We need a tracked bomb disposal robot with an arm and gripper. We're a small shop and we build each one to order, mostly for police units and airport security. I expect about 40 a year. It sits at the premium end: dependability matters more than price, but I can't sink a large sum into it before the first order. Each customer brings their own sensors and boxes, so leave somewhere on the back to bolt them on.

It has to get through doors and turn in hotel corridors, so keep it under 760 mm wide and 1 m long over the tracks. It rides in a van, so no more than 1.25 m high when packed and 120 kg. On the job the operator wants an overview camera at 1.35 m or higher. The arm must hold 5 kg at full reach, at least 1.1 m ahead of the tracks. It should also pick things off the floor, touch a shelf at 1.7 m and grip anything up to 130 mm across, pipes included. Driving: 0.8 m/s on the flat, up a 20° grass bank unloaded, over a 100 mm kerb, and down a 10° loading ramp with 5 kg in the jaws. The arm can be drawn in for the ramp.

Three hours of mixed work per charge, from a 48 V battery to suit the chargers our customers have. It works outdoors in rain and mud, IP54, from -20 to 60 °C. If the radio link drops or someone hits the stop button, it must stop and the arm must stay where it is, and I still want pictures afterwards. The customer's own technician should be able to change a track with hand tools.

**Design reasoning**

**What 5 kg at arm's length asks for**

The brief's hardest line is 5 kg held more than a metre ahead of the tracks. It sets the arm's torques and also decides whether the robot stays on its feet. I take the load 40 mm behind the fingertips.

The design mass is 94 kg. Adding up the groups gives about 106 kg: hull 15, track sides 37, drives 10, battery 9, electronics 4, turret 14, arm and wrist 11, mast and poles 5.5. I use 106 kg wherever more mass is worse.

**Where the arm stands**

A turret in the middle of the deck would balance best. To hold a load 1.1 m past the tracks, which end 440 mm from the middle, its arm would have to reach 1,540 mm to the load. That needs about 172 N m at the shoulder, and it would put the turret over the battery hatch.

With the turret 295 mm forward, 1,245 mm would do. I use 1,395 mm to the load and 1,435 mm to the tips, from a 585 mm upper arm, a 540 mm forearm and a 310 mm hand. The price is balance: moving 14 kg of turret forward by 295 mm shifts the loaded robot's centre of mass by about 37 mm.

**Tracks that turn indoors**

If the robot stood on the big wheels, 648 mm apart, turning on the spot would take about 0.7 × 1,040 N × 0.648 m / 2 = 236 N m. I stand the robot on road wheels 354 mm apart, which brings this down to 129 N m; the drives give 773 N × 0.257 m = 199 N m. The track under the big wheels then hangs 22 mm off the floor and only helps at kerbs or when the robot leans. The shorter footing costs forward stability.

Both lower wheels are driven, the front one by a 06B chain, so their centres are fixed and neither can tension the track. A sprung third wheel at the top does that, 605 mm up and out of the mud. A low loop with a sliding end wheel would save about 490 mm of belt and the posts, but could drive only one wheel. Here each lower wheel holds about five lugs.

Lowering the top idler by its 25 mm travel frees about 41 mm of belt, because each millimetre releases 1.64 mm. For a track change an M8 jack screw through the rod cap holds it down, and the post's four M8 screws are loosened. The idler overhangs its two rods by 72.5 mm, so 110 mm sleeves with a bush at each end keep it from jamming.

**Driving and springing**

Each track has a 500 W gear motor giving 40 N m. Together they pull 2 × 40 / 0.1035 = 773 N. A 20° bank needs 106 × 9.81 × (sin 20° + 0.1 cos 20°) = 453 N. At 550°/s the track runs at 0.99 m/s.

Bell cranks lay the struts level, inside the track loop. With the robot standing, the front springs press with about 880 N and the rear ones with 460 N. Through a 38:87 lever this carries about 385 N and 200 N per wheel pair, the track's pull included. The front pairs carry more because of the turret.

**Torque along the arm**

With the arm level:

- Shoulder: (5 × 1.395 + 4 × 1.185 + 2.5 × 0.855 + 4.5 × 0.45) × 9.81 = 156 N m. The size 32 strain wave gear is rated at 178 N m. The motor could give 0.64 × 3 × 161 × 0.65 = 201 N m.
- Elbow: 70 N m against 0.75 × 161 × 0.65 = 78 N m.
- Wrist pitch: 15.6 N m against 17.5 N m.
- Turret: on a 15° side slope, 156 × sin 15° = 40 N m against 67 N m. Its bearing takes 258 N m of tilt.

A linear actuator at the shoulder would be cheaper, but its lever falls to zero within the 180° swing that I want for folding back. Elbow and wrist have frameless motors inside the joint, so no belts run through the arm. The forearm lies 66 mm beside the upper arm, so that it can fold back to within 30° of it.

The upper arm is 54 × 3 mm tube in 6061. At its turned end the stress is about 137 N m / 5,270 mm³ = 26 MPa. The clamping screws' holes lie along its top, where bending stress is highest; even three times as much at a hole's edge, about 80 MPa, is well under the yield of about 275 MPa, and the ±40 MPa of repeated lifting is under the fatigue strength of about 95 MPa.

**A gripper that rolls without end**

A motor out in the gripper would need cables across the roll joint. I keep it in the wrist box and drive a 10 × 2 mm screw through the roll spindle's bore. The motor turns along when the gripper rolls.

At 2 N m and a friction of 0.15 the screw pushes about 1,900 N. Through the levers this gives about 170 N per jaw when closed, before friction in the pins, and more when open. Held by friction alone, 5 kg needs a coefficient of 49 / (2 × 170) = 0.14 at the pads; wet and muddy loads are to be tried. The screw locks itself. The links open the jaws 150 mm and keep them parallel, and a 7 mm hollow in each jaw holds a pipe on two lines.

**Camera height against van height**

A fixed pole cannot put a camera at 1.35 m and pack under 1.25 m. A self-locking actuator lifts the inner mast tube by 425 mm. The lens stands at 1,505 mm raised and 1,080 mm lowered.

**Making forty a year**

No piece made to drawing justifies a mould. Even the wheel core halves, eight per robot, come to 320 a year, so they are milled from nylon plate.

- The hull is 5052 sheet, cut by laser, folded and welded, because it bends and welds well. Sides are 6.35 mm and the belly 3.04 mm.
- The housings of shoulder, elbow and wrist pitch are turned or milled from 6061. The shoulder's drive cheek, the wheel hubs and the fingers are 7075, which is stronger and needs no welding here.
- Dome, nose, switch box and camera housings are printed in PA12, which gives curved shells and bosses without tooling.
- Strain wave gears, motors, bearings, tracks, chain, battery, drivers, computer and radio are bought. The roll joint's two spur gears and the power board are made to drawing.

**Power, cables and the stop circuit**

The battery holds 48 × 25 = 1,200 Wh. At an average of 350 W that lasts 3.4 h. It sits low and to the rear, against the arm's weight.

For hard frost it is bought with a 100 W heating mat and 10 mm of foam inside its case. The charger runs the mat before a job, and a thermostat stops it at 25 °C. Warming 9 kg by 45 K takes about 9 × 1 × 45 = 405 kJ, or 80 minutes with losses. The foam lets out about 0.6 W/K, so after three hours at -20 °C the battery is still at about -20 + 45 × e^(-0.6 × 10.8 / 9) = 2 °C, without counting its own heat. At 60 °C the foam holds that heat in, which the hot test must cover.

One 4 mm bus carries power, CAN and video up the arm. Slip rings at turret, shoulder, elbow and wrist keep it from twisting, and small drivers beside the outer motors keep the number of wires down.

The stop button and the computer's watchdog open the drive contactor, and the spring brakes close. The elbow brake holds 1 × 161 = 161 N m, more than twice its load. Computer, radio and cameras are fed ahead of the contactor and stay on.

**Building and servicing it**

The welded hull gets axles, suspension, wheels and posts, then the tracks. Nose deck and turret follow, then electronics and battery through the hatch. The arm's joints are built on the bench and the mast goes on last.

The electronics tray comes out with the arm in place, once the battery is out. A slot in the turntable reaches the plinth's screws, so the arm lifts off as one. Two 450 mm slotted rails on the lid take the customer's kit.

**Check against the brief**

- Width: met, 689 mm. Length: met, 880 mm.
- Packed height: met, 1,135 mm with the arm folded low. Camera height: met, 1,505 mm.
- Mass: met, 94 to 106 kg, to be confirmed on the scales.
- Reach: met, 1,250 mm ahead of the tracks to the load. Shelf: met, 1,911 mm. Floor: met, with forearm and hand 34° down.
- 5 kg at full reach: met for the joint torques at room temperature, with 10 to 15% in hand. Lifting in hard frost and at 60 °C is to be tested, and so is balance.
- Grip: met, 150 mm.
- Speed: met, 0.99 m/s; 0.5 m/s with the loaded arm out. Bank: met for pull; balance to be tested, and grip on wet grass, which needs a friction of tan 20° = 0.36. Kerb: to be tested; its edge meets the track below the wheel's centre, 138 mm up.
- Loaded ramp: to be tested. At 10° the computer allows about 955 mm of reach to the tips, and 0.5 m/s.
- 48 V: met. Three hours: met on paper at room temperature while the battery keeps 88% of its charge, after which it must be replaced; to be tested in hard frost, and at 60 °C, where the foam holds the battery's heat in. Three hours take 1,050 of the battery's 1,200 Wh, more than lithium cells give at -20 °C, so the charger warms it before a job; how long the warmth lasts, and what the cells give as they cool to about 2 °C, is to be tested.
- IP54 and -20 to 60 °C: to be tested.
- Stop and loss of link: provided for, to be tested. After a lost link the pictures return only when the radio does. The camera's pan and tilt have no brakes; whether the tilting pods balance must be worked out, and if they sink, the tilt needs a brake.
- Track change with hand tools: provided for, to be tested.
- Room for customer kit: met. Forty a year without moulds: met for the pieces made to drawing; the bought track's lug pitch of 40.64 mm is this robot's own, so its maker must say whether it needs a mould. Cost: not costed; that must be done, with any such mould, before the first order.

The weak spot is forward balance. With 5 kg at full reach I estimate the centre of mass 155 mm ahead of the middle, only 22 mm inside the front road wheels. The computer therefore limits braking to 0.2 m/s² with the loaded arm out, allows full reach only to 2° downhill, and takes off 60 mm for each further degree. I chose this for a robot that turns easily indoors, but a stop closes the spring brakes without regard to that limit and can pitch it forward. With this load the nose sinks until the track under the front drive wheels is 3 mm off the floor, so the robot comes to lean on them, 324 - 155 = 169 mm ahead of the centre of mass. The computer also holds it to 0.5 m/s with the loaded arm out, and with any load on a slope: a sudden stop then lifts the centre of mass by at most 0.5² / (2 × 9.81) = 13 mm. At full reach, going over these wheels takes about 30 mm, with the centre of mass some 300 mm up, the nose down 3.4° and 2° of slope.

Release waits for tests of a full stop with 5 kg, at full reach and on the 10° ramp.

design.py (build123d, millimetres) builds the pieces and their assembly, and ends with product, the parts list, where each made piece names the folder of its shop programs. Its other words: bodies: what moves as one, the first standing still; joins: how the copies of a body hold; joints: a tree, each at 0 in the pose drawn; stops: copies that meet at the end of a range; loops: pins that close a linkage; couples: gears, screws, belts and cables; springs: their two ends; cables: drawn only; order: each copy with the way it comes from, and how far; show: about six seconds of the product at work; yearly: how many are made in a year; spec: the ratings, loads, sizes and flows of such a product; drives: what moves each axis; tools: tool points with their payload. Part 1 of 7:

FILE: design.py
"""Tracked bomb disposal robot: triangular tracks, five-axis arm with gripper, lifting camera mast."""

import functools
import math
from contextlib import contextmanager
from types import SimpleNamespace

from build123d import *


# ---------------------------------------------------------------- sizes

PLATE_1, PLATE_2, PLATE_3, PLATE_5, PLATE_6, PLATE_8 = 1.52, 2.28, 3.04, 4.76, 6.35, 7.94  # stock plate
EDGE_BREAK = 0.3  # milled on the open edges of large pieces; small ones are tumbled

# Hull
HULL_REAR, HULL_FRONT, NOSE_X = -410, 395, 430
HULL_HALF, HULL_BOTTOM, DECK_Z = 183, 86, 285
HULL_REAR_RAKE, HULL_FRONT_RAKE, BEND_R = 34, 50, 5
GASKET_T, GASKET_GAP, RIM, DECK_SEAM_X, SEAM = 1.5, 1, 20, 180, 0.25
MAST_CORNER, POLE_CORNER = (-260, -88), (-342, 146)  # the lid goes round the plates that carry mast and poles
FRAME_TOP = DECK_Z - PLATE_6
WALL_TOP, LID_Z = FRAME_TOP - PLATE_8, FRAME_TOP + GASKET_GAP + PLATE_5
HULL_INNER = HULL_HALF - PLATE_6
FLOOR_Z = HULL_BOTTOM + PLATE_3
NOSE_BOTTOM, NOSE_R, LAMP_Z, LAMP_PITCH, LAMP_Y = 215, 30, 247, 21, 85
RECESS_Y, RECESS_W, RECESS_H, RECESS_DEPTH = 50, 26, 14, 2
EYE_Y, EYE_Z = 135, 155
RAIL, RAIL_BORE, RAIL_Y, RAIL_X = 20, 4.2, 68, (-310, 140)
HANDLE_D, HANDLE_Y, HANDLE_X, HANDLE_H, HANDLE_R = 9.525, 170, (219, 373), 52, 20
PLINTH_X, PLINTH_HALF, PLINTH_TOP = (185, 410), 153, 322
BATTERY_X, BATTERY_HALF, BATTERY_H, BATTERY_Z = (-369, 11), 56, 160, FLOOR_Z + PLATE_2 + PLATE_3
TRAY_X, TRAY_HALF, TRAY_GAP, TRAY_NOTCH = (28, 329), 145, 2, (260, -68)
BOARD_AT, BOARD_X, BOARD_HALF, BOARD_T, BOARD_LIFT = (90, 70), (-55, 105), 60, 1.6, 10
BOX_X, BOX_Y, BOX_H = (-402, -332), (-45, 60), 55

# Running gear; "out" is the distance from the robot's middle plane
CHAIN_PITCH, SPROCKET_TEETH, CHAIN_OUT = 9.525, 38, 213.5
SLIDER_D, SLIDER_TRAVEL, SLIDER_SCREW_Z = 40, 45, 248
WHEEL_X, WHEEL_Z, WHEEL_D, WHEEL_W = 34 * CHAIN_PITCH, 138, 200, 60
WHEEL_BARS, BAR_T, BAR_PCD = 16, 6.5, 168
HUB_D, HUB_PILOT, HUB_PCD, SHAFT_D = 60, 38, 50, 25
HUB_INNER, HOUSING_OUT = CHAIN_OUT - 2.6, (150, 205)
TRACK_OUT, TRACK_W, TRACK_T, TREAD_H, LUG_W, LUG_H = 257, 104, 8, 8, 18, 20
TRACK_CORD, LUG_TAPER = 3.5, (3, 8)  # the cords' depth under the inner face; a lug's lead-in, across and high
ROAD_X, ROAD_D, ROAD_W = 177, 86, 18
ROAD_Z = TREAD_H + TRACK_T + ROAD_D / 2
APEX_X, APEX_Z, IDLER_D, IDLER_W, IDLER_TRAVEL = -24, 605, 200, 56, 25
PIVOT_X, PIVOT_Z, CRANK_T, PIVOT_D, ANCHOR_D = 90, 140, 20, 16, 12
STRUT_X, STRUT_Z, STRUT_L, STRUT_EYE_W = 46, 178, 150, 12
STRUT_SAG, SKID_LIFT = 6, 16  # the robot's weight shortens each strut by so much; the skid can rise by so much
SKID_W, SKID_HALF, SKID_Z, SLEEVE_L = 56, 106, TREAD_H + TRACK_T + 1, 17.8
SIDE_OUT = TRACK_OUT + SKID_W / 2 + PLATE_5 + SLEEVE_L
POST_T, POST_W, POST_FOOT_W, POST_Z = 28, 70, 83, (92, 352, 484)
POST_OUT = SIDE_OUT + PLATE_8 + POST_T / 2
ROD_SPAN, ROD_D, CARRIER_W, CARRIER_H, CAP_Z, CAP_T = 38, 12, 62, 60, 657, 15

# Arm
TURRET_X, SHOULDER_Z, UPPER_ARM, FOREARM, FOREARM_Y, GRIPPER_Y = 295, 476, 585, 540, 66, -12
TURRET_ANGLE, SHOULDER_ANGLE, ELBOW_ANGLE, WRIST_ANGLE = -17, 39, 79, 42
TURRET_SEAT_Z, TABLE_Z, TABLE_T, TABLE_BLOCK_Z = 304, 325, 8, 349
DOME_D, DOME_WALL, DOME_CHEEK_R, DOME_SHELF_Z, DOME_SLOT = 222, 2.5, 66, 430, 68
CHEEK_Y, SUPPORT_Y, DRUM_D, DRUM_Y = (-66, -47), (38, 50), 124, (-40, 27)
UPPER_TUBE_D, UPPER_TUBE_WALL, UPPER_SOCKET_D = 53.975, 3, 60
FORE_TUBE_D, FORE_TUBE_WALL, FORE_SOCKET_D = 47.625, 2.5, 53
SHOULDER_SOCKET, ELBOW_SOCKET, WRIST_SOCKET, UPPER_SOCKET_MOUTH = (66, 120), (56, 98), (38, 80), 118  # floor and mouth, from the axis
UPPER_SOCKET_BORE, FORE_SOCKET_BORE = 53.5, 47.2  # H7, for the tubes' turned ends
ELBOW_D, ELBOW_Y, ELBOW_BEARING_Y, CAP_WALL = 94, (-35, 99), 31.5, 3
WRIST_D, WRIST_END_Y, WRIST_BEARING_Y = 66, 94.5, 38.5
COLLAR_X, CONDUIT_D, CONDUIT_OFFSET = (240, 448), 7.938, 33
WRIST_BOX_U, WRIST_BOX_Y, WRIST_BOX_W, WRIST_BOX_WALL = (-141, 44), (-84, 17.6), 76.2, 3.175
ROLL_MODULE, ROLL_TEETH, PINION_TEETH, GEAR_U, GEAR_W = 1, 50, 25, 43, 7
ROLL_MOTOR_ANGLE, GRIP_MOTOR_ANGLE = -63, -110  # about the roll axis
PLUG_U, BLOCK_U, SPINDLE_U, PALM_HALF = 34, (56, 60), 88, 16
OUTER_PIVOT, INNER_PIVOT, LINK_L, LINK_ANGLE = (79, 48), (101, 16), 100, 21
LEVER_L, LEVER_ANGLE, PUSH_ROD_L, CROSSHEAD_Y, LEAD = 20, -132, 31, 29.5, 2
FINGER_TIP_U, FINGER_W, JAW_GAP, JAW_OPEN, PAD_T = 310, 26, 30, 150, 2
VEE_U, VEE_HALF, VEE_DEPTH = 256, 27, 7
CAMERA_AT, CAMERA_TILT = (-24, -12, 58), 11

# Mast and antenna poles
MAST_X, MAST_Y, ACTUATOR_DX, MAST_STROKE = -375, -120, 52, 425
MAST_D, MAST_INNER_D, MAST_WALL, ACTUATOR_D, ACTUATOR_ROD_D = 50.8, 41.275, 2, 42, 22
MAST_Z, MAST_INNER_Z, MAST_FOOT_H = (DECK_Z + 10, 940), (800, 1400), 40
HEAD_Z, HEAD_W, TILT_Z, TILT_ANGLE = (1440, 1555), 73, 1505, 40
POLE_X, POLE_Y, POLE_D, POLE_Z, OUTRIGGER_L = -373, 163, 22.225, (DECK_Z + 6, 708), 157

# ---------------------------------------------------------------- features

PITCH = {2.5: 0.45, 3: 0.5, 4: 0.7, 5: 0.8, 6: 1, 8: 1.25, 10: 1.5, 16: 2}
CLEARANCE = {2.5: 2.9, 3: 3.4, 4: 4.5, 5: 5.5, 6: 6.6, 8: 9, 10: 11}
COUNTERBORE = {3: 6.5, 4: 8, 5: 9.5, 6: 11, 8: 14.5}
X, Y, Z = Vector(1, 0, 0), Vector(0, 1, 0), Vector(0, 0, 1)
FLIP, CUT = Rot(180, 0, 0), Mode.SUBTRACT
PIECES, FEATURES = {}, []


def piece(name, **entry):
    """Lists the piece of the function below, builds it once, and keeps its features for the shop."""
    PIECES[name] = entry

    def register(build):
        @functools.cache
        @functools.wraps(build)
        def make():
            FEATURES.clear()
            shape = build()
            make.features = list(FEATURES)
            return shape
        make.piece = name
        return make
    return register


def made(name, material="aluminium 6061-T6", finish="black anodised", **more):
    return piece(name, folder=name.lower().replace(" ", "_"), material=material, finish=finish, **more)


def printed(name):
    return made(name, "PA12", "black plastic")


def bought(name, sold_as, grams, material="steel", finish="steel", **more):
    return piece(name, bought=sold_as, grams=grams, material=material, finish=finish, **more)


def polar(r, angle, centre=(0, 0)):
    return centre[0] + r * math.cos(math.radians(angle)), centre[1] + r * math.sin(math.radians(angle))


def ring(pcd, count, start=0, centre=(0, 0)):
    return [polar(pcd / 2, start + 360 * k / count, centre) for k in range(count)]


def grid(xs, ys):
    return [(x, y) for x in xs for y in ys]


def both(*values):
    return [sign * v for v in values for sign in (-1, 1)]


def facing(way, *points):
    """Places whose z points out of a face, as a screw's does."""
    return [Plane(origin=p, z_dir=way).location for p in points]


def up(z, spots=((0, 0),)):
    return [Pos(x, y, z) for x, y in spots]


def down(z, spots=((0, 0),)):
    return [Pos(x, y, z) * FLIP for x, y in spots]


def on(frame, places, sunk=0):
    return [frame * place * Pos(0, 0, -sunk) for place in places]


def axis(frame, way=Z):
    return (frame * Pos(way)).position - frame.position


def broken(corners):
    """Corners (diameter, z, chamfer) as plain points (radius, z)."""
    points = []
    for before, corner, after in zip(corners[-1:] + corners[:-1], corners, corners[1:] + corners[:1]):
        here = Vector(corner[0] / 2, corner[1])
        ends = [here + (Vector(c[0] / 2, c[1]) - here).normalized() * corner[2] for c in (before, after)] if len(corner) > 2 else [here]
        points += [(p.X, p.Y) for p in ends]
    return points


def revolved(points):
    return Solid.revolve(Face(Wire.make_polygon([(r, 0, z) for r, z in points])), 360, Axis.Z)


def turn(*corners, mode=Mode.ADD):
    """Revolves a section about z; each corner is (diameter, z) or (diameter, z, chamfer)."""
    FEATURES.append({"kind": "turn", "outline": broken(list(corners))})
    add(revolved(broken(list(corners))), mode=mode)


def sleeve(d, bore, z0, z1, edge=0.3):
    turn((bore, z0, edge), (d, z0, edge), (d, z1, edge), (bore, z1, edge))


def disc(d, z0, z1, spots=((0, 0),), mode=Mode.ADD):
    with Locations(*up((z0 + z1) / 2, spots)):
        Cylinder(d / 2, abs(z1 - z0), mode=mode)


def rod(d, length, places, mode=Mode.ADD):
    with Locations(*places):
        Cylinder(d / 2, length, align=(Align.CENTER, Align.CENTER, Align.MIN), mode=mode)


def block(xs, ys, zs, r=0, mode=Mode.ADD):
    """A block between two x, two y and two z, with its upright edges rounded by r."""
    size = [abs(b - a) for a, b in (xs, ys, zs)]
    solid = Solid.make_box(*size, Plane((min(xs), min(ys), min(zs))))
    add(solid.fillet(r, solid.edges().filter_by(Axis.Z)) if r else solid, mode=mode)


def slot(width, travel, angle, z0, z1, spots):
    """Cuts slots in which a screw or a pilot moves by travel, along a line at that angle."""
    ends = Loop(*[(x, 0, width / 2) for x in both(travel / 2)]).face()
    for spot in spots:
        extrude(Pos(*spot, z0) * Rot(0, 0, angle) * ends, z1 - z0, dir=Z, mode=CUT)


def outline(*corners):
    """A face through corners (x, y) or (x, y, radius)."""
    area = sum(a[0] * b[1] - b[0] * a[1] for a, b in zip(corners, corners[1:] + corners[:1]))
    face = Face(Wire.make_polygon([c[:2] for c in corners[:: 1 if area > 0 else -1]]))
    for c in corners:
        if len(c) > 2:
            face = face.fillet_2d(c[2], [face.vertices().sort_by_distance(c[:2])[0]])
    return face


def soften(r):
    """Rounds every sharp corner of the sketch in hand."""
    sketch = BuildSketch._get_context().sketch_local
    sharp = []
    for vertex in sketch.vertices():
        ways = [e.tangent_at(k) for e in sketch.edges() for k in (0, 1) if (e.position_at(k) - Vector(vertex)).length < 1e-5]
        if len(ways) == 2 and abs(ways[0].dot(ways[1])) < 0.995:
            sharp.append(vertex)
    fillet(sharp, r)


def holes(places, section, **feature):
    FEATURES.extend(dict(feature, at=place) for place in places)
    with Locations(*places):
        add(revolved([(0, 0), *section]), mode=CUT)


def drill(places, d, depth, sunk=None, countersink=0):
    """Plain holes; sunk: a counterbore's diameter and depth; countersink: its diameter."""
    mouth = [(sunk[0] / 2, 0), (sunk[0] / 2, -sunk[1]), (d / 2, -sunk[1])] if sunk else [(countersink / 2, 0), (d / 2, (d - countersink) / 2)] if countersink else [(d / 2, 0)]
    holes(places, [*mouth, (d / 2, -depth), (0, -depth)], kind="drill", d=d, depth=depth, sunk=sunk, countersink=countersink)


def clear(places, m, depth, sunk=0, countersunk=False):
    drill(places, CLEARANCE[m], depth, sunk and (COUNTERBORE[m], sunk), countersunk and 2.24 * m)


def tap(places, m, depth, through=False, sunk=None, pitch=None):
    """Tapped holes at the major diameter; a blind one runs on at the tap drill's size."""
    pitch = pitch or PITCH[m]
    core, floor = round(m - pitch + 0.01, 1) / 2, depth + 2.5 * pitch
    mouth = [(sunk[0] / 2, 0), (sunk[0] / 2, -sunk[1]), (m / 2, -sunk[1])] if sunk else [(m / 2, 0)]
    end = [(0, -depth)] if through else [(core, -depth), (core, -floor), (0, -floor - 0.6 * core)]
    holes(places, [*mouth, (m / 2, -depth), *end], kind="tap", d=m, pitch=pitch, core=2 * core, depth=depth, floor=None if through else floor, sunk=sunk)


def ream(places, d, depth):
    holes(places, [(d / 2 + 0.3, 0), (d / 2, -0.3), (d / 2, -depth), (0, -depth)], kind="ream", d=d, depth=depth, countersink=d + 0.6)


def seat(places, d, depth, through=False):
    """A bored seat with a lead-in."""
    holes(places, [(d / 2 + 0.5, 0), (d / 2, -0.5), (d / 2, -depth), (0, -depth)], kind="seat", d=d, depth=depth, through=through)


def spot_face(places, d):
    """Flats on a round or slanted face, on which a drill starts square; places lie on the flats."""
    FEATURES.extend({"kind": "spot face", "d": d, "at": place} for place in places)
    rod(d, d, places, CUT)


def threads(m, places, depth):
    """The tapped holes of a bought unit, for its entry in the list of pieces."""
    return [{"male": False, "d": m, "pitch": PITCH[m], "from": p.position, "to": (p * Pos(0, 0, -depth)).position} for p in places]


def thread(male, d, pitch, z0, z1):
    return {"male": male, "d": d, "pitch": pitch, "from": [0, 0, z0], "to": [0, 0, z1]}


def fold(line, t, r, half_width):
    """Sheet of thickness t, folded with inner radius r; line (x, z) is its underside."""
    FEATURES.append({"kind": "fold", "line": line, "t": t, "r": r, "half_width": half_width})
    ways = [(Vector(b) - Vector(a)).normalized() for a, b in zip(line, line[1:])]
    under, over = [], []
    for point, a, b in zip(line, ways[:1] + ways, ways + ways[-1:]):
        far, bend = Vector(point) + Z.cross(a + b) * (t / (1 + a.dot(b))), a.cross(b).Z
        under.append((*point, r + t * (bend > 0)) if abs(bend) > 1e-6 else point)
        over.append((far.X, far.Y, r + t * (bend < 0)) if abs(bend) > 1e-6 else (far.X, far.Y))
    extrude(Plane.XZ * outline(*under, *over[::-1]), half_width, both=True)


def tube(d, wall, length):
    FEATURES.append({"kind": "saw", "section": {"type": "tube", "d": d, "wall": wall}, "length": length})
    disc(d, 0, length)
    disc(d - 2 * wall, 0, length, mode=CUT)


class Loop:
    """The taut line round circles (x, y, radius), anticlockwise: a track, chain, belt or lever's outline."""

    def __init__(self, *circles):
        self.circles, self.normals, self.runs = circles, [], []
        for (x0, y0, r0), (x1, y1, r1) in zip(circles, circles[1:] + circles[:1]):
            apart = math.hypot(x1 - x0, y1 - y0)
            self.normals.append(math.degrees(math.atan2(y1 - y0, x1 - x0) - math.acos((r0 - r1) / apart)))
            self.runs.append(math.sqrt(apart ** 2 - (r0 - r1) ** 2))
        self.wraps = [(self.normals[k] - self.normals[k - 1]) % 360 for k in range(len(circles))]
        self.arcs = [math.radians(wrap) * c[2] for wrap, c in zip(self.wraps, circles)]
        self.length = sum(self.arcs) + sum(self.runs)

    def place(self, s):
        """The place s along the line from where it meets the first circle; its x points outward."""
        for k, (x, y, r) in enumerate(self.circles):
            if s < self.arcs[k] + self.runs[k] + 1e-9:
                angle = self.normals[k - 1] + math.degrees(min(s, self.arcs[k]) / r)
                return Pos(x, y) * Rot(0, 0, angle) * Pos(r, max(s - self.arcs[k], 0))
            s -= self.arcs[k] + self.runs[k]

    def teeth(self, count):
        return [self.place(k * self.length / count) for k in range(count)]

    def phase(self, k, count):
        """The angle on circle k at which one of count teeth lies."""
        step, middle = self.length / count, sum(self.arcs[:k]) + sum(self.runs[:k]) + self.arcs[k] / 2
        return self.normals[k - 1] + self.wraps[k] / 2 + math.degrees((round(middle / step) * step - middle) / self.circles[k][2])

    def face(self, out=0):
        edges = []
        for k, (x, y, r) in enumerate(self.circles):
            arc = [polar(r + out, self.normals[k - 1] + self.wraps[k] * part, (x, y)) for part in (0, 0.5, 1)]
            after = self.circles[(k + 1) % len(self.circles)]
            edges += [Edge.make_three_point_arc(*arc), Edge.make_line(arc[2], polar(after[2] + out, self.normals[k], after))]
        return Face(Wire(edges))


# ---------------------------------------------------------------- standard parts

BEARINGS = {"6205": (25, 52, 15), "6004": (20, 42, 12), "6201": (12, 32, 10), "6902": (15, 28, 7), "6803": (17, 26, 5), "6800": (10, 19, 5),
            "7000": (10, 26, 8), "30x42": (30, 42, 7), "25x41": (25, 41, 8), "30x55": (30, 55, 10), "40x65": (40, 65, 10), "50x80": (50, 80, 13)}
SEAT_PRESS, LIGHT_SEAT_PRESS = 0.02, 0.01  # a ball bearing's outer ring in an N7 seat, and a thin one's in an M6 seat
SEAT_SLIP = 0.02  # an outer ring in a G7 seat, with retaining compound
CAP_HEADS = {2.5: (4.5, 2), 3: (5.5, 2.5), 4: (7, 3), 5: (8.5, 4), 6: (10, 5), 8: (13, 6), 10: (16, 8)}  # head, key
BUTTON_HEADS = {3: (5.7, 1.65, 2), 4: (7.6, 2.2, 2.5), 5: (9.5, 2.75, 3), 6: (10.5, 3.3, 4), 8: (14, 4.4, 5), 10: (17.5, 5.5, 6)}  # head, height, key
E_CLIPS = {5: (11, 0.7), 6: (12, 0.7), 9: (18.5, 1.1)}  # by groove: outside, thickness
CIRCLIPS = {9: (8.6, 1, 12), 15: (14.3, 1, 18.7), 25: (23.9, 1.2, 30)}  # DIN 471, by shaft: groove, thickness, outside


def hexagon(across, z0, z1, mode=Mode.ADD):
    extrude(Pos(0, 0, z0) * outline(*ring(across / math.cos(math.pi / 6), 6)), z1 - z0, mode=mode)


@functools.cache
def make_cap_screw(m, length):
    head, key = CAP_HEADS[m]
    with BuildPart() as part:
        turn((0, -length), (m, -length, 0.12 * m), (m, 0), (head, 0), (head, m, 0.08 * m), (0, m))
        hexagon(key, 0.45 * m, m, CUT)
    return part.part


@functools.cache
def make_button_screw(m, length):
    head, high, key = BUTTON_HEADS[m]
    with BuildPart() as part:
        turn((0, -length), (m, -length, 0.12 * m), (m, 0), (head, 0), (head, 0.15 * high), (0.8 * head, 0.65 * high), (0.45 * head, high), (0, high))
        hexagon(key, 0.35 * high, high, CUT)
    return part.part


@functools.cache
def make_countersunk_screw(m, length):
    with BuildPart() as part:
        turn((0, -length), (m, -length, 0.1 * m), (m, -0.62 * m), (2.24 * m, 0), (0, 0))
        hexagon(BUTTON_HEADS[m][2], -0.4 * m, 0, CUT)
    return part.part


@functools.cache
def make_set_screw(m, length):
    with BuildPart() as part:
        turn((0, -length), (m, -length, 0.12 * m), (m, 0), (0, 0))
        hexagon(m / 2, -0.4 * length, 0, CUT)
    return part.part


@functools.cache
def make_tapping_screw(d, length):
    with BuildPart() as part:
        turn((0, -length), (0.2 * d, -length), (d, 0.8 * d - length), (d, 0), (1.9 * d, 0), (1.9 * d, 0.83 * d, 0.33 * d), (0, 0.83 * d))
        block(both(0.5 * d), both(0.1 * d), (0.4 * d, d), mode=CUT)
        block(both(0.1 * d), both(0.5 * d), (0.4 * d, d), mode=CUT)
    return part.part


@functools.cache
def make_nut(m, across, high, collar=0):
    with BuildPart() as part:
        hexagon(across, 0, high)
        if collar:  # holds the nylon ring
            turn((0, high), (1.5 * m, high), (1.28 * m, high + collar), (0, high + collar))
        disc(m, 0, high + collar, mode=CUT)
    return part.part


@functools.cache
def make_washer(bore, d, t):
    with BuildPart() as part:
        disc(d, 0, t)
        disc(bore, 0, t, mode=CUT)
    return part.part


@functools.cache
def make_bearing_ring(code, inner):  # the row of balls or rollers is drawn as a ridge of the outer ring
    bore, d, w = BEARINGS[code]
    split, lip, (low, high) = bore + 0.32 * (d - bore), d - 0.25 * (d - bore), (0.35 * w, 0.65 * w)
    with BuildPart() as part:
        if inner:
            turn((bore, 0, 0.2), (split, 0), (split, low - 0.05), (split - 1.2, low - 0.05), (split - 1.2, high + 0.05), (split, high + 0.05), (split, w), (bore, w, 0.2))
        else:
            turn((split + 0.4, 0.3), (lip, 0.3), (lip, 0), (d, 0, 0.2), (d, w, 0.2), (lip, w), (lip, w - 0.3), (split + 0.4, w - 0.3),
                 (split + 0.4, high), (split - 0.8, high), (split - 0.8, low), (split + 0.4, low))
    return part.part


@functools.cache
def make_e_clip(groove):
    d, t = E_CLIPS[groove]
    with BuildPart() as part:
        disc(d, 0, t)
        disc(groove, 0, t, mode=CUT)
        block((0, d), both(0.42 * groove), (0, t), mode=CUT)
    return part.part


@functools.cache
def make_circlip(d):
    groove, t, outside = CIRCLIPS[d]
    with BuildPart() as part:
        disc(outside, 0, t)
        disc(groove, 0, t, mode=CUT)
        block((0, outside), both(d / 16), (0, t), mode=CUT)
    return part.part


@functools.cache
def make_clevis_pin(d, grip):
    groove = {6: 5, 8: 6}[d]
    past = grip + E_CLIPS[groove][1] + 0.05
    with BuildPart() as part:
        turn((0, 2), (d + 4, 2, 0.5), (d + 4, 0), (d - 0.04, 0), (d - 0.04, -grip), (groove, -grip), (groove, -past), (d - 0.04, -past), (d - 0.04, -past - 1.5, 0.4), (0, -past - 1.5))
    return part.part


@functools.cache
def make_dowel(d, length):
    with BuildPart() as part:
        turn((0, 0), (d, 0, 0.3), (d, length, 0.3), (0, length))
    return part.part


@functools.cache
def make_key(w, h, length):
    with BuildPart() as part:
        with BuildSketch():
            SlotOverall(length, w)
        extrude(amount=h)
    return part.part


@functools.cache
def make_o_ring(bore, cord):
    with BuildPart() as part:
        Torus((bore + cord) / 2, cord / 2)
    return part.part


# ---------------------------------------------------------------- hull

HULL_LINE = [(HULL_REAR, WALL_TOP), (HULL_REAR, HULL_BOTTOM + HULL_REAR_RAKE), (HULL_REAR + HULL_REAR_RAKE, HULL_BOTTOM),
             (HULL_FRONT - HULL_FRONT_RAKE, HULL_BOTTOM), (HULL_FRONT, HULL_BOTTOM + HULL_FRONT_RAKE), (HULL_FRONT, WALL_TOP)]
AXLES, PIVOTS, ANCHORS = grid(both(WHEEL_X), [WHEEL_Z]), grid(both(PIVOT_X), [PIVOT_Z]), grid(both(STRUT_X), [STRUT_Z])
HOUSING_D, HOUSING_SCREWS = 76, ring(90, 6)
RIM_Y = HULL_HALF - RIM / 2
POLE_SCREWS = grid([POLE_X - 21, POLE_X + 21], both(RIM_Y))
LID_SCREWS = (grid(range(-250, 171, 84), both(RIM_Y)) + grid([DECK_SEAM_X - RIM / 2], (-85, 0, 85)) + grid([HULL_REAR + RIM / 2], (-72, 120))
              + [(MAST_CORNER[0] + RIM / 2, MAST_CORNER[1]), (POLE_CORNER[0] + RIM / 2, RIM_Y)])
NOSE_DECK_SCREWS = grid((192, 296), both(RIM_Y))
PLINTH_SCREWS = grid((200, HULL_FRONT - RIM / 2), both(45, 138))
TURRET_WELL_X, TURRET_WELL_Y = (222, 368), ((-147, 75), (90, 147))  # openings under the plinth
NOSE_SCREWS = [(HULL_FRONT - PLATE_3, y, z) for y, z in grid(both(55), (226, 260))]
SLIDER_SCREWS = grid(both(11), [SLIDER_SCREW_Z])
TRAY_FEET, STUD_D, STUD_LIP = grid((45, 145), both(TRAY_HALF - 7)), 9, 5
TRAY_STUDS = grid([TRAY_X[1] + STUD_D / 2 + 0.5], (-50, 132))
RAIL_SCREWS = grid((-270, -85, 100), both(RAIL_Y))
MAST_SCREWS = grid([MAST_X + dx for dx in (-24, 27, 100)], [MAST_Y + dy for dy in both(22)])
BOX_SCREWS = grid((BOX_X[0] + 20, BOX_X[1] - 6), (BOX_Y[0] + 6, BOX_Y[1] - 6))
BOX_MIDDLE = (sum(BOX_X) / 2, sum(BOX_Y) / 2)
SHORT_ANTENNA_AT = (-370, -70)
POLE_WAYS, MAST_WAYS = grid([POLE_X], both(POLE_Y)), grid((MAST_X, MAST_X + ACTUATOR_DX), [MAST_Y])
DECK_WAY_D, CABLE_SEAL_D, CORD_OFFSET = 12, 16, 2.5
NOSE_WAYS, GROMMET_D = facing(X, *[(HULL_FRONT, y, LAMP_Z) for y in (-LAMP_Y, 0, LAMP_Y)]), 12
HULL_PAINT = "black paint"


@made("Hull side", "aluminium 5052-H32", HULL_PAINT)
def make_hull_side():
    with BuildPart() as part:
        extrude(outline(HULL_LINE[0], *[(*p, BEND_R + PLATE_3) for p in HULL_LINE[1:-1]], HULL_LINE[-1]), PLATE_6)
        disc(HOUSING_D + 0.3, 0, PLATE_6, AXLES, CUT)
        tap(up(PLATE_6, [(x + dx, z + dz) for x, z in AXLES for dx, dz in HOUSING_SCREWS]), 6, PLATE_6, through=True)
        tap(up(PLATE_6, SLIDER_SCREWS), 6, PLATE_6, through=True)
        ream(up(PLATE_6, PIVOTS), PIVOT_D, PLATE_6)  # these seats and the pins' feet are masked from the paint
        ream(up(PLATE_6, ANCHORS), ANCHOR_D, PLATE_6)
    return part.part


@made("Hull belly", "aluminium 5052-H32", HULL_PAINT)
def make_hull_belly():
    with BuildPart() as part:
        fold(HULL_LINE, PLATE_3, BEND_R, HULL_INNER)
        drill(facing(X, *[(HULL_FRONT, y, EYE_Z) for y in both(EYE_Y)]), 11, PLATE_3)
        drill(NOSE_WAYS, GROMMET_D, PLATE_3)  # leads of lamps and camera
        drill(facing(-X, *NOSE_SCREWS), 4.5, PLATE_3)
        clear(up(FLOOR_Z, TRAY_FEET), 5, PLATE_3)
        clear(down(HULL_BOTTOM, TRAY_STUDS), 4, PLATE_3, countersunk=True)
        tap(up(FLOOR_Z, module_screws("Track driver")), 3, PLATE_3, through=True)  # the floor cools these drivers
        tap(on(DIODE_FRAME, down(-PLATE_3, module_ears("Charge diode"))), 3, PLATE_3, through=True)
    return part.part


def hatch():
    """The opening under the lid, through which battery, motors and tray come out."""
    rear, front, half = HULL_REAR + RIM, DECK_SEAM_X - RIM, HULL_HALF - RIM
    (x0, y0), (x1, y1) = (MAST_CORNER[0] + RIM, MAST_CORNER[1] + 9), (POLE_CORNER[0] + RIM / 2, POLE_CORNER[1] - 9)
    return outline(*[(x, y, 8) for x, y in ((front, -half), (front, half), (x1, half), (x1, y1), (rear, y1), (rear, y0), (x0, y0), (x0, -half))])


def lid_outline():
    front, (x0, y0), (x1, y1) = DECK_SEAM_X - SEAM, (MAST_CORNER[0] + SEAM, MAST_CORNER[1] + SEAM), (POLE_CORNER[0] + SEAM, POLE_CORNER[1] - SEAM)
    return outline(*[(x, y, 2) for x, y in ((front, -HULL_HALF), (front, HULL_HALF), (x1, HULL_HALF), (x1, y1), (HULL_REAR, y1), (HULL_REAR, y0), (x0, y0), (x0, -HULL_HALF))])


def turret_wells(t):
    for ys in TURRET_WELL_Y:
        block(TURRET_WELL_X, ys, (0, t), 15, CUT)


@made("Deck frame", "aluminium 5052-H32", HULL_PAINT)
def make_deck_frame():
    with BuildPart() as part:
        block((HULL_REAR, HULL_FRONT), both(HULL_HALF), (0, PLATE_8))
        extrude(hatch(), PLATE_8, mode=CUT)
        turret_wells(PLATE_8)
        drill(up(PLATE_8, POLE_WAYS + MAST_WAYS), DECK_WAY_D, PLATE_8)
        tap(up(PLATE_8, LID_SCREWS + NOSE_DECK_SCREWS + POLE_SCREWS + MAST_SCREWS), 5, PLATE_8, through=True)
        tap(up(PLATE_8, PLINTH_SCREWS), 8, PLATE_8, through=True)
    return part.part


@made("Deck gasket", "foam", "black rubber")
def make_deck_gasket():  # closed-cell EPDM; washers in its holes stop the lid when it is squeezed by a third
    with BuildPart() as part:
        extrude(lid_outline() - hatch(), GASKET_T)
        drill(up(GASKET_T, LID_SCREWS), 10.5, GASKET_T)
    return part.part


@made("Deck lid", "aluminium 5052-H32", HULL_PAINT)
def make_deck_lid():
    with BuildPart() as part:
        extrude(lid_outline(), PLATE_5)
        clear(up(PLATE_5, LID_SCREWS + RAIL_SCREWS), 5, PLATE_5)
        drill(up(PLATE_5, BOX_SCREWS), 4.5, PLATE_5)
        block((BOX_X[0] + 14, BOX_X[1] - 16), (BOX_Y[0] + 15, BOX_Y[1] - 16), (0, PLATE_5), 8, CUT)
        tap(up(PLATE_5, [SHORT_ANTENNA_AT]), 8, PLATE_5, through=True)
    return part.part


def corner_deck(corner, screws, ways):
    side = math.copysign(1, corner[1])
    with BuildPart() as part:
        block((HULL_REAR, corner[0] - SEAM), (corner[1] + side * SEAM, side * HULL_HALF), (0, PLATE_6), 2)
        clear(up(PLATE_6, screws), 5, PLATE_6)
        drill(up(PLATE_6, ways), CABLE_SEAL_D, PLATE_6)
    return part.part


@made("Mast deck", "aluminium 5052-H32", HULL_PAINT)
def make_mast_deck():
    return corner_deck(MAST_CORNER, MAST_SCREWS + POLE_SCREWS[::2], MAST_WAYS + POLE_WAYS[:1])


@made("Pole deck", "aluminium 5052-H32", HULL_PAINT)
def make_pole_deck():
    return corner_deck(POLE_CORNER, POLE_SCREWS[1::2], POLE_WAYS[1:])


def cable_seal(d, spots):
    with BuildPart() as part:
        disc(CABLE_SEAL_D, 0, 7.5)  # the foot above it squeezes it by 15%
        disc(d, 0, 7.5, spots, CUT)
    return part.part


@bought("Cable seal", "split sealing insert 16 x 7.5 for one cable of 5 mm", 2, "rubber EPDM", "black rubber")
def make_cable_seal():
    return cable_seal(5, [(0, 0)])


@bought("Twin cable seal", "split sealing insert 16 x 7.5 for two cables of 3 mm", 2, "rubber EPDM", "black rubber")
def make_twin_cable_seal():
    return cable_seal(3, grid(both(CORD_OFFSET), [0]))


@made("Nose deck", "aluminium 5052-H32", HULL_PAINT)
def make_nose_deck():
    rear = DECK_SEAM_X + SEAM
    with BuildPart() as part:
        extrude(outline((rear, -HULL_HALF, 2), (NOSE_X, -HULL_HALF, NOSE_R), (NOSE_X, HULL_HALF, NOSE_R), (rear, HULL_HALF, 2)), PLATE_6)
        turret_wells(PLATE_6)
        clear(up(PLATE_6, NOSE_DECK_SCREWS), 5, PLATE_6)
        clear(up(PLATE_6, PLINTH_SCREWS), 8, PLATE_6)
        clear(down(0, grid(HANDLE_X, both(HANDLE_Y))), 5, PLATE_6, countersunk=True)
    return part.part


LAMP_PLACES = facing(X, *[(NOSE_X, y, LAMP_Z) for y in both(*[LAMP_Y + k * LAMP_PITCH for k in range(4)])])
NOSE_CAMERA_PLACE = facing(X, (NOSE_X, 0, LAMP_Z))


@printed("Nose")
def make_nose():
    with BuildPart() as part:
        for wall, mode in ((0, Mode.ADD), (4, CUT)):
            plan = outline((HULL_FRONT, wall - HULL_HALF), (NOSE_X - wall, wall - HULL_HALF, NOSE_R - wall), (NOSE_X - wall, HULL_HALF - wall, NOSE_R - wall), (HULL_FRONT, HULL_HALF - wall))
            extrude(Pos(0, 0, NOSE_BOTTOM + wall) * plan, FRAME_TOP - NOSE_BOTTOM - 2 * wall, mode=mode)
        bosses = [(HULL_FRONT, y, z) for _, y, z in NOSE_SCREWS]
        rod(11, NOSE_X - HULL_FRONT - 1, facing(X, *bosses))
        drill(facing(-X, *bosses), 3.4, 16)
        drill(LAMP_PLACES, 14.2, 6)
        drill(NOSE_CAMERA_PLACE, 20.2, 6)
        for y in both(RECESS_Y):
            extrude(Plane.YZ.offset(NOSE_X) * outline(*[(y + a * RECESS_W / 2, LAMP_Z + b * RECESS_H / 2, 2) for a, b in ((-1, -1), (1, -1), (1, 1), (-1, 1))]), RECESS_DEPTH, dir=-X, mode=CUT)
    return part.part


@bought("Lamp", "sealed LED lamp 12 V 1 W, 14 mm body", 9, "aluminium, glass", "white plastic")
def make_lamp():
    with BuildPart() as part:
        turn((0, -16), (14, -16, 0.5), (14, 0), (17, 0), (17, 1.5), (11, 3), (0, 3.5))
    return part.part


@bought("Warning lamp", "sealed LED signal lamp, red, 12 V 1 W, 14 mm body", 9, "PC", "red plastic")
def make_warning_lamp():
    with BuildPart() as part:
        turn((0, -16), (14, -16, 0.5), (14, 0), (17, 0), (17, 5), (11, 10), (0, 11))
    return part.part


@bought("Bullet camera", "sealed bullet camera 20 mm, 12 V 1.5 W, IP67", 30, "aluminium, glass", "black paint")
def make_bullet_camera():
    with BuildPart() as part:
        turn((0, -20), (20, -20, 0.5), (20, 0), (25, 0), (25, 8, 1), (16, 8), (16, 6), (0, 7))
    return part.part


@bought("Grommet", "rubber grommet for a 12 mm hole, 12 x 8, 3 mm panel", 1, "rubber EPDM", "black rubber")
def make_grommet():  # its inner lip is drawn folded, as it passes the hole
    with BuildPart() as part:
        turn((8, 2, 0.4), (16, 2, 0.8), (16, 0), (GROMMET_D, 0), (GROMMET_D, -PLATE_3), (13.2, -PLATE_3), (11, -PLATE_3 - 2), (8, -PLATE_3 - 2, 0.4))
    return part.part


@bought("Tow eye", "eye bolt DIN580 M10, 230 kg, stainless A2", 93, "stainless steel 304", "stainless steel", threads=[thread(True, 10, 1.5, 0, -17)])
def make_tow_eye():
    with BuildPart() as part:
        turn((0, -17), (10, -17, 1), (10, 0), (25, 0), (25, 3), (16, 8), (0, 8))
        with Locations(Pos(0, 0, 22.5) * Rot(90, 0, 0)):
            Torus(17.5, 5)
    return part.part


@made("Eye plate", "aluminium 7075-T6", "aluminium")
def make_eye_plate():  # spreads a tow eye's pull over the front wall
    with BuildPart() as part:
        block(both(15), both(35), (0, PLATE_5), 5)
        clear(up(PLATE_5), 10, PLATE_5)
    return part.part


@made("Handle", "stainless steel 304", "polished stainless steel")
def make_handle():
    span = HANDLE_X[1] - HANDLE_X[0]
    with BuildPart() as part:
        with BuildLine(Plane.XZ):
            FilletPolyline((0, 0), (0, HANDLE_H), (span, HANDLE_H), (span, 0), radius=HANDLE_R)
        with BuildSketch():
            Circle(HANDLE_D / 2)
        sweep()
        tap(down(0, [(0, 0), (span, 0)]), 5, 10)
    return part.part


RAIL_SLOT = [(10, -3.1), (8.2, -3.1), (8.2, -5.5), (6.6, -5.5), (3.9, -2.8), (3.9, 2.8), (6.6, 5.5), (8.2, 5.5), (8.2, 3.1), (10, 3.1)]  # 20 series, slot 6


def rail_section():
    quarter = RAIL_SLOT + [(RAIL / 2, RAIL / 2 - 1), (RAIL / 2 - 1, RAIL / 2)]
    return [((x, y), (-y, x), (-x, -y), (y, -x))[k] for k in range(4) for x, y in quarter]


@made("Deck rail", "aluminium 6063-T6", "aluminium")
def make_deck_rail():
    with BuildPart() as part:
        extrude(outline(*rail_section()), RAIL_X[1] - RAIL_X[0])
        disc(RAIL_BORE, 0, RAIL_X[1] - RAIL_X[0], mode=CUT)
    return part.part


@bought("Slot nut", "slot nut M5, slot 6", 2, threads=threads(5, down(0.4), 4))
def make_slot_nut():
    with BuildPart() as part:
        extrude(Plane.YZ * outline((-2.9, 0.4), (2.9, 0.4), (2.9, 1.8), (5.2, 1.8), (5.2, 3.3), (4.1, 4.4), (-4.1, 4.4), (-5.2, 3.3), (-5.2, 1.8), (-2.9, 1.8)), 6, both=True)
        disc(5, 0, 5, mode=CUT)
    return part.part


# ---------------------------------------------------------------- supply and controls, all

@bought("Battery", "lithium battery 48 V 25 Ah with management board, thermistor, 40 A fuse and fused charge port, lined with 10 mm foam, with a 100 W heating mat run by the charger alone, its thermostat 25 C and thermal fuse", 9200, "lithium cells in ABS", "blue plastic")
def make_battery():
    with BuildPart() as part:
        block(BATTERY_X, both(BATTERY_HALF), (0, BATTERY_H))
        fillet(part.edges().filter_by(Axis.X), 4)
        block((BATTERY_X[1], BATTERY_X[1] + 10), both(16), (BATTERY_H - 36, BATTERY_H - 18), 2)  # keyed power socket
    return part.part


CRADLE_X, CRADLE_H, CRADLE_PAD, CRADLE_Z = (BATTERY_X[0] - 5, BATTERY_X[1] + 5), 42, (6, 100, 28), BATTERY_Z - PLATE_3
BEARER_X, STRAP_X, STRAP_W, STRAP_T = (-330, -179, -30), (-290, -70), 25, 1.5


@made("Battery cradle", "aluminium 5052-H32", HULL_PAINT)
def make_battery_cradle():
    """Its ends stop the battery lengthwise."""
    rear, front = CRADLE_X[0] - PLATE_3, CRADLE_X[1] + PLATE_3
    with BuildPart() as part:
        fold([(rear, CRADLE_H), (rear, 0), (front, 0), (front, CRADLE_H)], PLATE_3, BEND_R, BATTERY_HALF)
        drill(up(PLATE_3, grid((-232, -126), [0])), 70, PLATE_3)
    return part.part


@made("Cradle bearer", "aluminium 5052-H32", HULL_PAINT)
def make_cradle_bearer():
    """Leaves room for the straps under the cradle."""
    with BuildPart() as part:
        block(both(12), both(BATTERY_HALF + 8), (0, PLATE_2), 2)
    return part.part


@bought("Battery pad", "self-adhesive foam rubber strip 28 x 6, 100 long", 3, "foam", "black rubber")
def make_battery_pad():
    t, length, width = CRADLE_PAD
    with BuildPart() as part:
        block(both(length / 2), both(width / 2), (0, t))
    return part.part


@bought("Battery strap", "polyester webbing strap 25 mm with cam buckle, 125 daN", 55, "fabric", "black fabric", flexible=True)
def make_battery_strap():
    def loop(out):
        half, low, high = BATTERY_HALF + out, CRADLE_Z - out, BATTERY_Z + BATTERY_H + out
        return Plane.YZ * outline((-half, low), (half, low), (half, high, 4 + out), (-half, high, 4 + out))

    with BuildPart() as part:
        extrude(loop(STRAP_T) - loop(0), STRAP_W / 2, both=True)
        block(both(STRAP_W / 2 + 3), both(20), (BATTERY_Z + BATTERY_H + STRAP_T, BATTERY_Z + BATTERY_H + 9), 3)  # buckle
    return part.part


GAP_PADS, TRAY_Z = [(90, -75), (205, -70), (288, 52)], FLOOR_Z + TRAY_GAP


@bought("Gap pad", "thermal gap pad 80 x 100 x 2.4, 2 W/mK, with a slip film on top", 45, "silicone", "grey rubber")
def make_gap_pad():
    """Leads the heat of computer, radio, converter and drivers from the tray into the belly."""
    with BuildPart() as part:
        block(both(40), both(50), (0, 1.2 * TRAY_GAP))  # the tray presses it by a sixth
    return part.part


MODULE_EAR, MODULE_FOOT = 6, 3
MODULES = {"Track driver": ((90, 56, 32), [(-25, -124), (-25, 124)]), "Computer": ((110, 110, 42), [(90, -75)]), "Arm driver": ((70, 50, 26), [(195, -35), (285, 10)]),
           "Radio": ((80, 56, 24), [(215, -101)]), "Converter": ((70, 50, 26), [(290, 95)]), "Contactor": ((44, 44, 56), [(224, 85)]),
           "Charge diode": ((40, 24, 10), [(0, 0)])}  # size, places
TRAY_MODULES = ("Computer", "Arm driver", "Radio", "Converter", "Contactor")
DIODE_FRAME = Plane(origin=(HULL_REAR + PLATE_3, 75, 225), x_dir=Y, z_dir=X).location
BOARD_HOLES = grid((BOARD_X[0] + 5, 50, BOARD_X[1] - 5), (18, *both(BOARD_HALF - 5)))
BOARD_PLUGS = {"battery plus": (-43, -10), "battery minus": (-43, 6), "contactor in": (43, -10), "contactor out": (43, 6),
               "left track": (-33, 48), "right track": (-11, 48), "arm drivers": (11, 48), "arm bus": (76, 52),
               "left signals": (71.25, 39), "right signals": (71.25, 31), "arm signals": (71.25, 23), "mast lift": (72.5, 15), "head servos": (72.5, 7), "computer": (78.75, -1),
               "key": (-35, -53), "stop": (-16, -53), "converter": (2, -53), "coil": (19, -53), "12 V in": (98, -12), "12 V out": (98, -32), "lamps": (98, -44)}
BOARD_FUSES = [*grid((-30, -8, 14, 36), [27]), (-38.5, -29)]


def module_ears(name):
    return [(0, y) for y in both(MODULES[name][0][1] / 2 + MODULE_EAR)]


def module_screws(name):
    return [(x + dx, y + dy) for x, y in MODULES[name][1] for dx, dy in module_ears(name)]


def module(name, fins):
    """A boxed unit with two ears, and its keyed sockets on top."""
    length, width, high = MODULES[name][0]
    with BuildPart() as part:
        block(both(length / 2), both(width / 2), (0, high), 3)
        block(both(9), both(width / 2 + MODULE_EAR + 5), (0, MODULE_FOOT), 3)
        clear(up(MODULE_FOOT, module_ears(name)), 3, MODULE_FOOT)
        for x in both(length / 2 - 8):
            block((x - 5, x + 5), both(width / 2 - 8), (high, high + 7))
        for k in range(fins):
            x = 7 * (k - (fins - 1) / 2)
            block((x - 1.5, x + 1.5), both(width / 2), (high - 8, high), mode=CUT)
    return part.part


@bought("Track driver", "brushless servo driver 48 V 30 A, CAN, safe torque off and brake output", 260, "aluminium", "black anodised")
def make_track_driver():
    return module("Track driver", 7)


@bought("Arm driver", "brushless servo driver 48 V 15 A, CAN, safe torque off and brake output, two encoder inputs", 130, "aluminium", "black anodised")
def make_arm_driver():
    return module("Arm driver", 4)


@bought("Computer", "fanless computer 12 V 20 W with CAN, watchdog, digital and analogue ports, six video inputs with 12 V fused at 1 A, inclinometer, compass and satellite receiver", 600, "aluminium", "aluminium")
def make_computer():
    return module("Computer", 10)


@bought("Radio", "data and video radio 12 V 10 W, two antenna ports", 180, "aluminium", "grey paint")
def make_radio():
    return module("Radio", 6)


@bought("Converter", "DC converter 48 V to 12 V 10 A", 220, "aluminium", "aluminium")
def make_converter():
    return module("Converter", 4)


@bought("Contactor", "DC contactor 60 V 100 A, coil 12 V 3 W", 190, "PBT-GF30", "grey plastic")
def make_contactor():
    return module("Contactor", 0)


@made("Electronics tray", "aluminium 5052-H32", "aluminium")
def make_electronics_tray():
    """Its four nuts lie under the hatch, its front edge slides under two studs, and its notch passes the turret motor: it comes out with the arm in place."""
    (rear, front), (x, y) = TRAY_X, TRAY_NOTCH
    with BuildPart() as part:
        extrude(outline(*[(*corner, 5) for corner in ((rear, -TRAY_HALF), (x, -TRAY_HALF), (x, y), (front, y), (front, TRAY_HALF), (rear, TRAY_HALF))]), PLATE_3)
        for xs in ((BOARD_X[0] + 14, 41), (59, BOARD_X[1] - 14)):  # windows under the board
            block([BOARD_AT[0] + x for x in xs], [BOARD_AT[1] + y for y in both(BOARD_HALF - 8)], (0, PLATE_3), 8, CUT)
        clear(up(PLATE_3, TRAY_FEET), 5, PLATE_3)
        tap(up(PLATE_3, [spot for name in TRAY_MODULES for spot in module_screws(name)]), 3, PLATE_3, through=True)
        tap(up(PLATE_3, [(BOARD_AT[0] + x, BOARD_AT[1] + y) for x, y in BOARD_HOLES]), 3, PLATE_3, through=True)
    return part.part


@made("Tray stud", finish="aluminium")
def make_tray_stud():
    lip, head = TRAY_GAP + PLATE_3 + 0.25, STUD_D + 2 * STUD_LIP  # the gap pads press the tray up against the lip
    with BuildPart() as part:
        turn((0, 0), (15, 0, 0.3), (15, TRAY_GAP, 0.5), (STUD_D, TRAY_GAP), (STUD_D, lip), (head, lip, 2), (head, 16, 2), (0, 16))
        tap(down(0), 4, 11)
    return part.part

@bought("Standoff", "hexagon standoff M3 x 10, male and female", 2, "brass", "brass", threads=[thread(True, 3, 0.5, 0, -4), *threads(3, up(BOARD_LIFT), 6)])
def make_standoff():
    with BuildPart() as part:
        hexagon(5.5, 0, BOARD_LIFT)
        disc(3, -4, 0)
        drill(up(BOARD_LIFT), 3, 6)
    return part.part


@made("Power board", "FR4", "green")
def make_power_board():
    with BuildPart() as part:
        block(BOARD_X, both(BOARD_HALF), (0, BOARD_T))
        drill(up(BOARD_T, BOARD_HOLES), 3.2, BOARD_T)
        drill(up(BOARD_T, BOARD_FUSES), 2.4, BOARD_T)  # the fuse holders' pegs
    return part.part


BOX_WALL = 3
STOP_PLACE, SWITCH_PLACE = up(BOX_H, [(BOX_MIDDLE[0], 32)]), up(BOX_H, [(BOX_MIDDLE[0], -18)])
SOCKET_PLACE, REAR_CAMERA_PLACE = facing(-X, (BOX_X[0], -16, 18)), facing(-X, (BOX_X[0], 8, 36))


@made("Switch box", "PA12", "light grey plastic")
def make_switch_box():
    with BuildPart() as part:
        block(BOX_X, BOX_Y, (0, BOX_H), 6)
        fillet(part.edges().group_by(Axis.Z)[-1], 3)
        block((BOX_X[0] + BOX_WALL, BOX_X[1] - BOX_WALL), (BOX_Y[0] + BOX_WALL, BOX_Y[1] - BOX_WALL), (0, BOX_H - BOX_WALL), 3, CUT)
        disc(10, 0, BOX_H - 1.5, BOX_SCREWS)
        drill(down(0, BOX_SCREWS), 3.4, 14)
        drill(STOP_PLACE + SWITCH_PLACE, 22.3, BOX_WALL)
        drill(SOCKET_PLACE, 16.2, BOX_WALL)
        drill(REAR_CAMERA_PLACE, 20.2, BOX_WALL)
    return part.part


@bought("Stop button", "emergency stop button 22 mm, mushroom 40, one NC contact 5 A", 55, "PA6", "red plastic", threads=[thread(True, 22, 1, 0, -14)])
def make_stop_button():
    with BuildPart() as part:
        turn((0, -36), (20, -36), (20, -14), (22, -14), (22, 0), (29, 0), (29, 8), (20, 8), (20, 16), (40, 16), (40, 24), (30, 29), (0, 31))
    return part.part


@bought("Main switch", "key switch 22 mm, 60 V 10 A", 60, "zinc", "chrome", threads=[thread(True, 22, 1, 0, -14)])
def make_main_switch():
    with BuildPart() as part:
        turn((0, -36), (20, -36), (20, -14), (22, -14), (22, 0), (29, 0), (29, 6, 1.5), (0, 6))
        block(both(1), both(8), (6, 24))
    return part.part


SOCKET_NOSE = 9


@bought("Charge socket", "sealed circular socket M16 with panel gasket, 3 recessed female contacts, 60 V 7 A, IP67", 16, "zinc", "nickel",
        threads=[thread(True, 16, 1, 0, -12), thread(True, 16, 0.75, 2, SOCKET_NOSE)])
def make_charge_socket():
    with BuildPart() as part:
        turn((0, -12), (16, -12), (16, 0), (19, 0), (19, 2), (16, 2), (16, SOCKET_NOSE, 0.5), (13.5, SOCKET_NOSE), (13.5, 0), (11.5, 0), (11.5, SOCKET_NOSE - 1, 0.5), (0, SOCKET_NOSE - 1))
        drill(up(SOCKET_NOSE - 1, ring(7, 3)), 1.6, 7)
    return part.part


@bought("Socket cap", "screw cap M16 x 0.75 with sealing disc and lanyard, IP67", 6, "PA6", "black plastic", threads=[thread(False, 16, 0.75, 3, SOCKET_NOSE)])
def make_socket_cap():  # drawn without its lanyard
    with BuildPart() as part:
        turn((0, SOCKET_NOSE), (16, SOCKET_NOSE), (16, 3, 0.5), (21, 3, 0.5), (21, SOCKET_NOSE + 3, 1), (0, SOCKET_NOSE + 3))
    return part.part


@bought("Charge diode", "potted ideal diode module 80 V 10 A, with a bleed resistor across its input", 25, "aluminium, epoxy", "black anodised")
def make_charge_diode():
    """Passes the charger's current to the battery, and leaves the socket dead without it."""
    return module("Charge diode", 0)


ANTENNA_STUD = 9


def antenna(length):
    with BuildPart() as part:
        turn((0, -ANTENNA_STUD), (8, -ANTENNA_STUD, 0.5), (8, 0), (16, 0), (16, 30, 2), (10, 30), (10, 75), (7, 80), (3, length), (0, length))
    return part.part


@bought("Antenna", "whip antenna 255 mm with M8 stud", 45, "glass fibre, brass", "black plastic", threads=[thread(True, 8, 1.25, 0, -ANTENNA_STUD)])
def make_antenna():
    return antenna(255)


@bought("Short antenna", "whip antenna 210 mm with M8 stud", 40, "glass fibre, brass", "black plastic", threads=[thread(True, 8, 1.25, 0, -ANTENNA_STUD)])
def make_short_antenna():
    return antenna(210)


# ---------------------------------------------------------------- running gear; z of each piece points outboard

DISC_OUT = (TRACK_OUT - WHEEL_W / 2, TRACK_OUT + WHEEL_W / 2)
HUB_OUT = (DISC_OUT[0] + PLATE_3, DISC_OUT[1] - PLATE_3)
HUB_SCREWS, GEARBOX_SCREWS = ring(HUB_PCD, 8, 22.5), ring(64, 4, 45)
AXLE_BEARING_OUT, HOUSING_FLANGE_OUT = (152, 182), HULL_HALF + 8
COLLAR_D, LIP_LEAD_IN = 30, (1, 3)  # the shaft's collar under the seal, and the cone that leads the lip onto it: deep, long
GEARBOX_OUT, GEARBOX_SIZE, GEARBOX_BORE, STUB_END = (62, HOUSING_OUT[0]), 80, 20, 90
HUB_KEY, GEARBOX_KEY = (8, 7, 50, 252), (6, 6, 40, 118)  # DIN 6885: width, height, length, and the middle's place
TRACK = Loop(*[(x, z, d / 2 + TRACK_CORD) for x, z, d in ((-WHEEL_X, WHEEL_Z, WHEEL_D), (-ROAD_X, ROAD_Z, ROAD_D), (ROAD_X, ROAD_Z, ROAD_D), (WHEEL_X, WHEEL_Z, WHEEL_D), (APEX_X, APEX_Z, IDLER_D))])
LUG_PITCH = math.pi * (WHEEL_D + 2 * TRACK_CORD) / WHEEL_BARS
TRACK_LINKS = round(TRACK.length / LUG_PITCH)
SPROCKET_R = CHAIN_PITCH / 2 / math.sin(math.pi / SPROCKET_TEETH)
CHAIN_LINKS = round(4 * WHEEL_X / CHAIN_PITCH) + SPROCKET_TEETH
CHAIN = Loop(*[(x, z, SPROCKET_R) for x, z in AXLES])
ROLLER_D, PLATE_HALF = 6.35, 3.4


@bought("Track", f"corded rubber track {TRACK_W} wide, {TRACK_LINKS} tapered lugs at {LUG_PITCH:.2f} mm pitch, {TRACK_LINKS * LUG_PITCH:.0f} +-5 long on its cords", 4300, "rubber NR", "black rubber")
def make_track():
    back, tip, lugs = TRACK_T - TRACK_CORD, -TRACK_CORD - LUG_H, TRACK.teeth(TRACK_LINKS)
    flank = [(-2, LUG_W / 2), (tip + LUG_TAPER[1], LUG_W / 2), (tip, LUG_W / 2 - LUG_TAPER[0])]
    with BuildPart() as lug:
        extrude(outline((-2, -13), (-2, 13), (tip, 7), (tip, -7)), LUG_W, both=True)
        extrude(Plane.XZ * outline(*flank, *[(x, -z) for x, z in flank[::-1]]), LUG_PITCH, both=True, mode=Mode.INTERSECT)
    with BuildPart() as part:
        with BuildSketch():
            add(TRACK.face(back))
            with Locations(*lugs):
                add(outline((1, -14), (back + TREAD_H + 1, -11), (back + TREAD_H + 1, 11), (1, 14)))
            add(TRACK.face(back + TREAD_H), mode=Mode.INTERSECT)
            add(TRACK.face(-TRACK_CORD), mode=CUT)
        extrude(amount=TRACK_W / 2, both=True)
        for k in (-1, 0, 1):  # sipes across the tread bars
            extrude(Pos(0, 0, k * TRACK_W / 4) * (TRACK.face(back + TREAD_H + 3) - TRACK.face(back + TREAD_H - 3)), 1.5, both=True, mode=CUT)
        with Locations(*lugs):
            add(lug.part)
    return part.part


@bought("Chain", f"roller chain 06B-1, simplex, {CHAIN_LINKS} pitches", 680, finish="grey steel")
def make_chain():
    with BuildPart() as part:
        for z in (-5.2, 2.9):
            extrude(Pos(0, 0, z) * (CHAIN.face(PLATE_HALF) - CHAIN.face(-PLATE_HALF)), 2.3)
        with Locations(*CHAIN.teeth(CHAIN_LINKS)):
            Cylinder(ROLLER_D / 2, 13.5)
    return part.part


@bought("Sprocket", f"sprocket 06B-1, {SPROCKET_TEETH} teeth, flange bore {HUB_PILOT} with 8 holes", 450, "steel C45", "blackened steel")
def make_sprocket():
    with BuildPart() as part:
        with BuildSketch(Plane.XY.offset(CHAIN_OUT)):
            Circle(SPROCKET_R + 3.5)
            with PolarLocations(SPROCKET_R, SPROCKET_TEETH):
                add(Loop((0, 0, ROLLER_D / 2 + 0.15), (5, 0, 4.4)).face(), mode=CUT)
        extrude(amount=CHAIN_OUT - HUB_INNER, both=True)
        disc(HUB_D, HUB_INNER, DISC_OUT[0])
        disc(HUB_PILOT, HUB_INNER, DISC_OUT[0], mode=CUT)
        clear(down(HUB_INNER, HUB_SCREWS), 5, DISC_OUT[0] - HUB_INNER)
    return part.part


SLIDER_Z, SLIDER_OUT, SLIDER_SUNK = WHEEL_Z + SPROCKET_R - PLATE_HALF - SLIDER_D / 2, (HULL_HALF + PLATE_6, CHAIN_OUT + 8.5), 15


@made("Slider bracket")
def make_slider_bracket():  # pushed up in its slots until the chain is taut
    with BuildPart() as part:
        block(both(21), (SLIDER_Z - 12, SLIDER_SCREW_Z + 10), (0, PLATE_6), 6)
        slot(CLEARANCE[6], SLIDER_TRAVEL, 90, 0, PLATE_6, [(x, z - SLIDER_TRAVEL / 2) for x, z in SLIDER_SCREWS])
        tap(up(PLATE_6, [(0, SLIDER_Z)]), 6, PLATE_6, through=True)
    return part.part


@made("Chain slider", "acetal (POM)", "black plastic")
def make_chain_slider():  # carries the upper run between the anchor pins; turned on when it is worn
    inner, outer = SLIDER_OUT
    with BuildPart() as part:
        turn((CLEARANCE[6], inner), (SLIDER_D, inner, 0.5), (SLIDER_D, outer, 1), (19, outer), (19, outer - SLIDER_SUNK), (CLEARANCE[6], outer - SLIDER_SUNK))
    return part.part
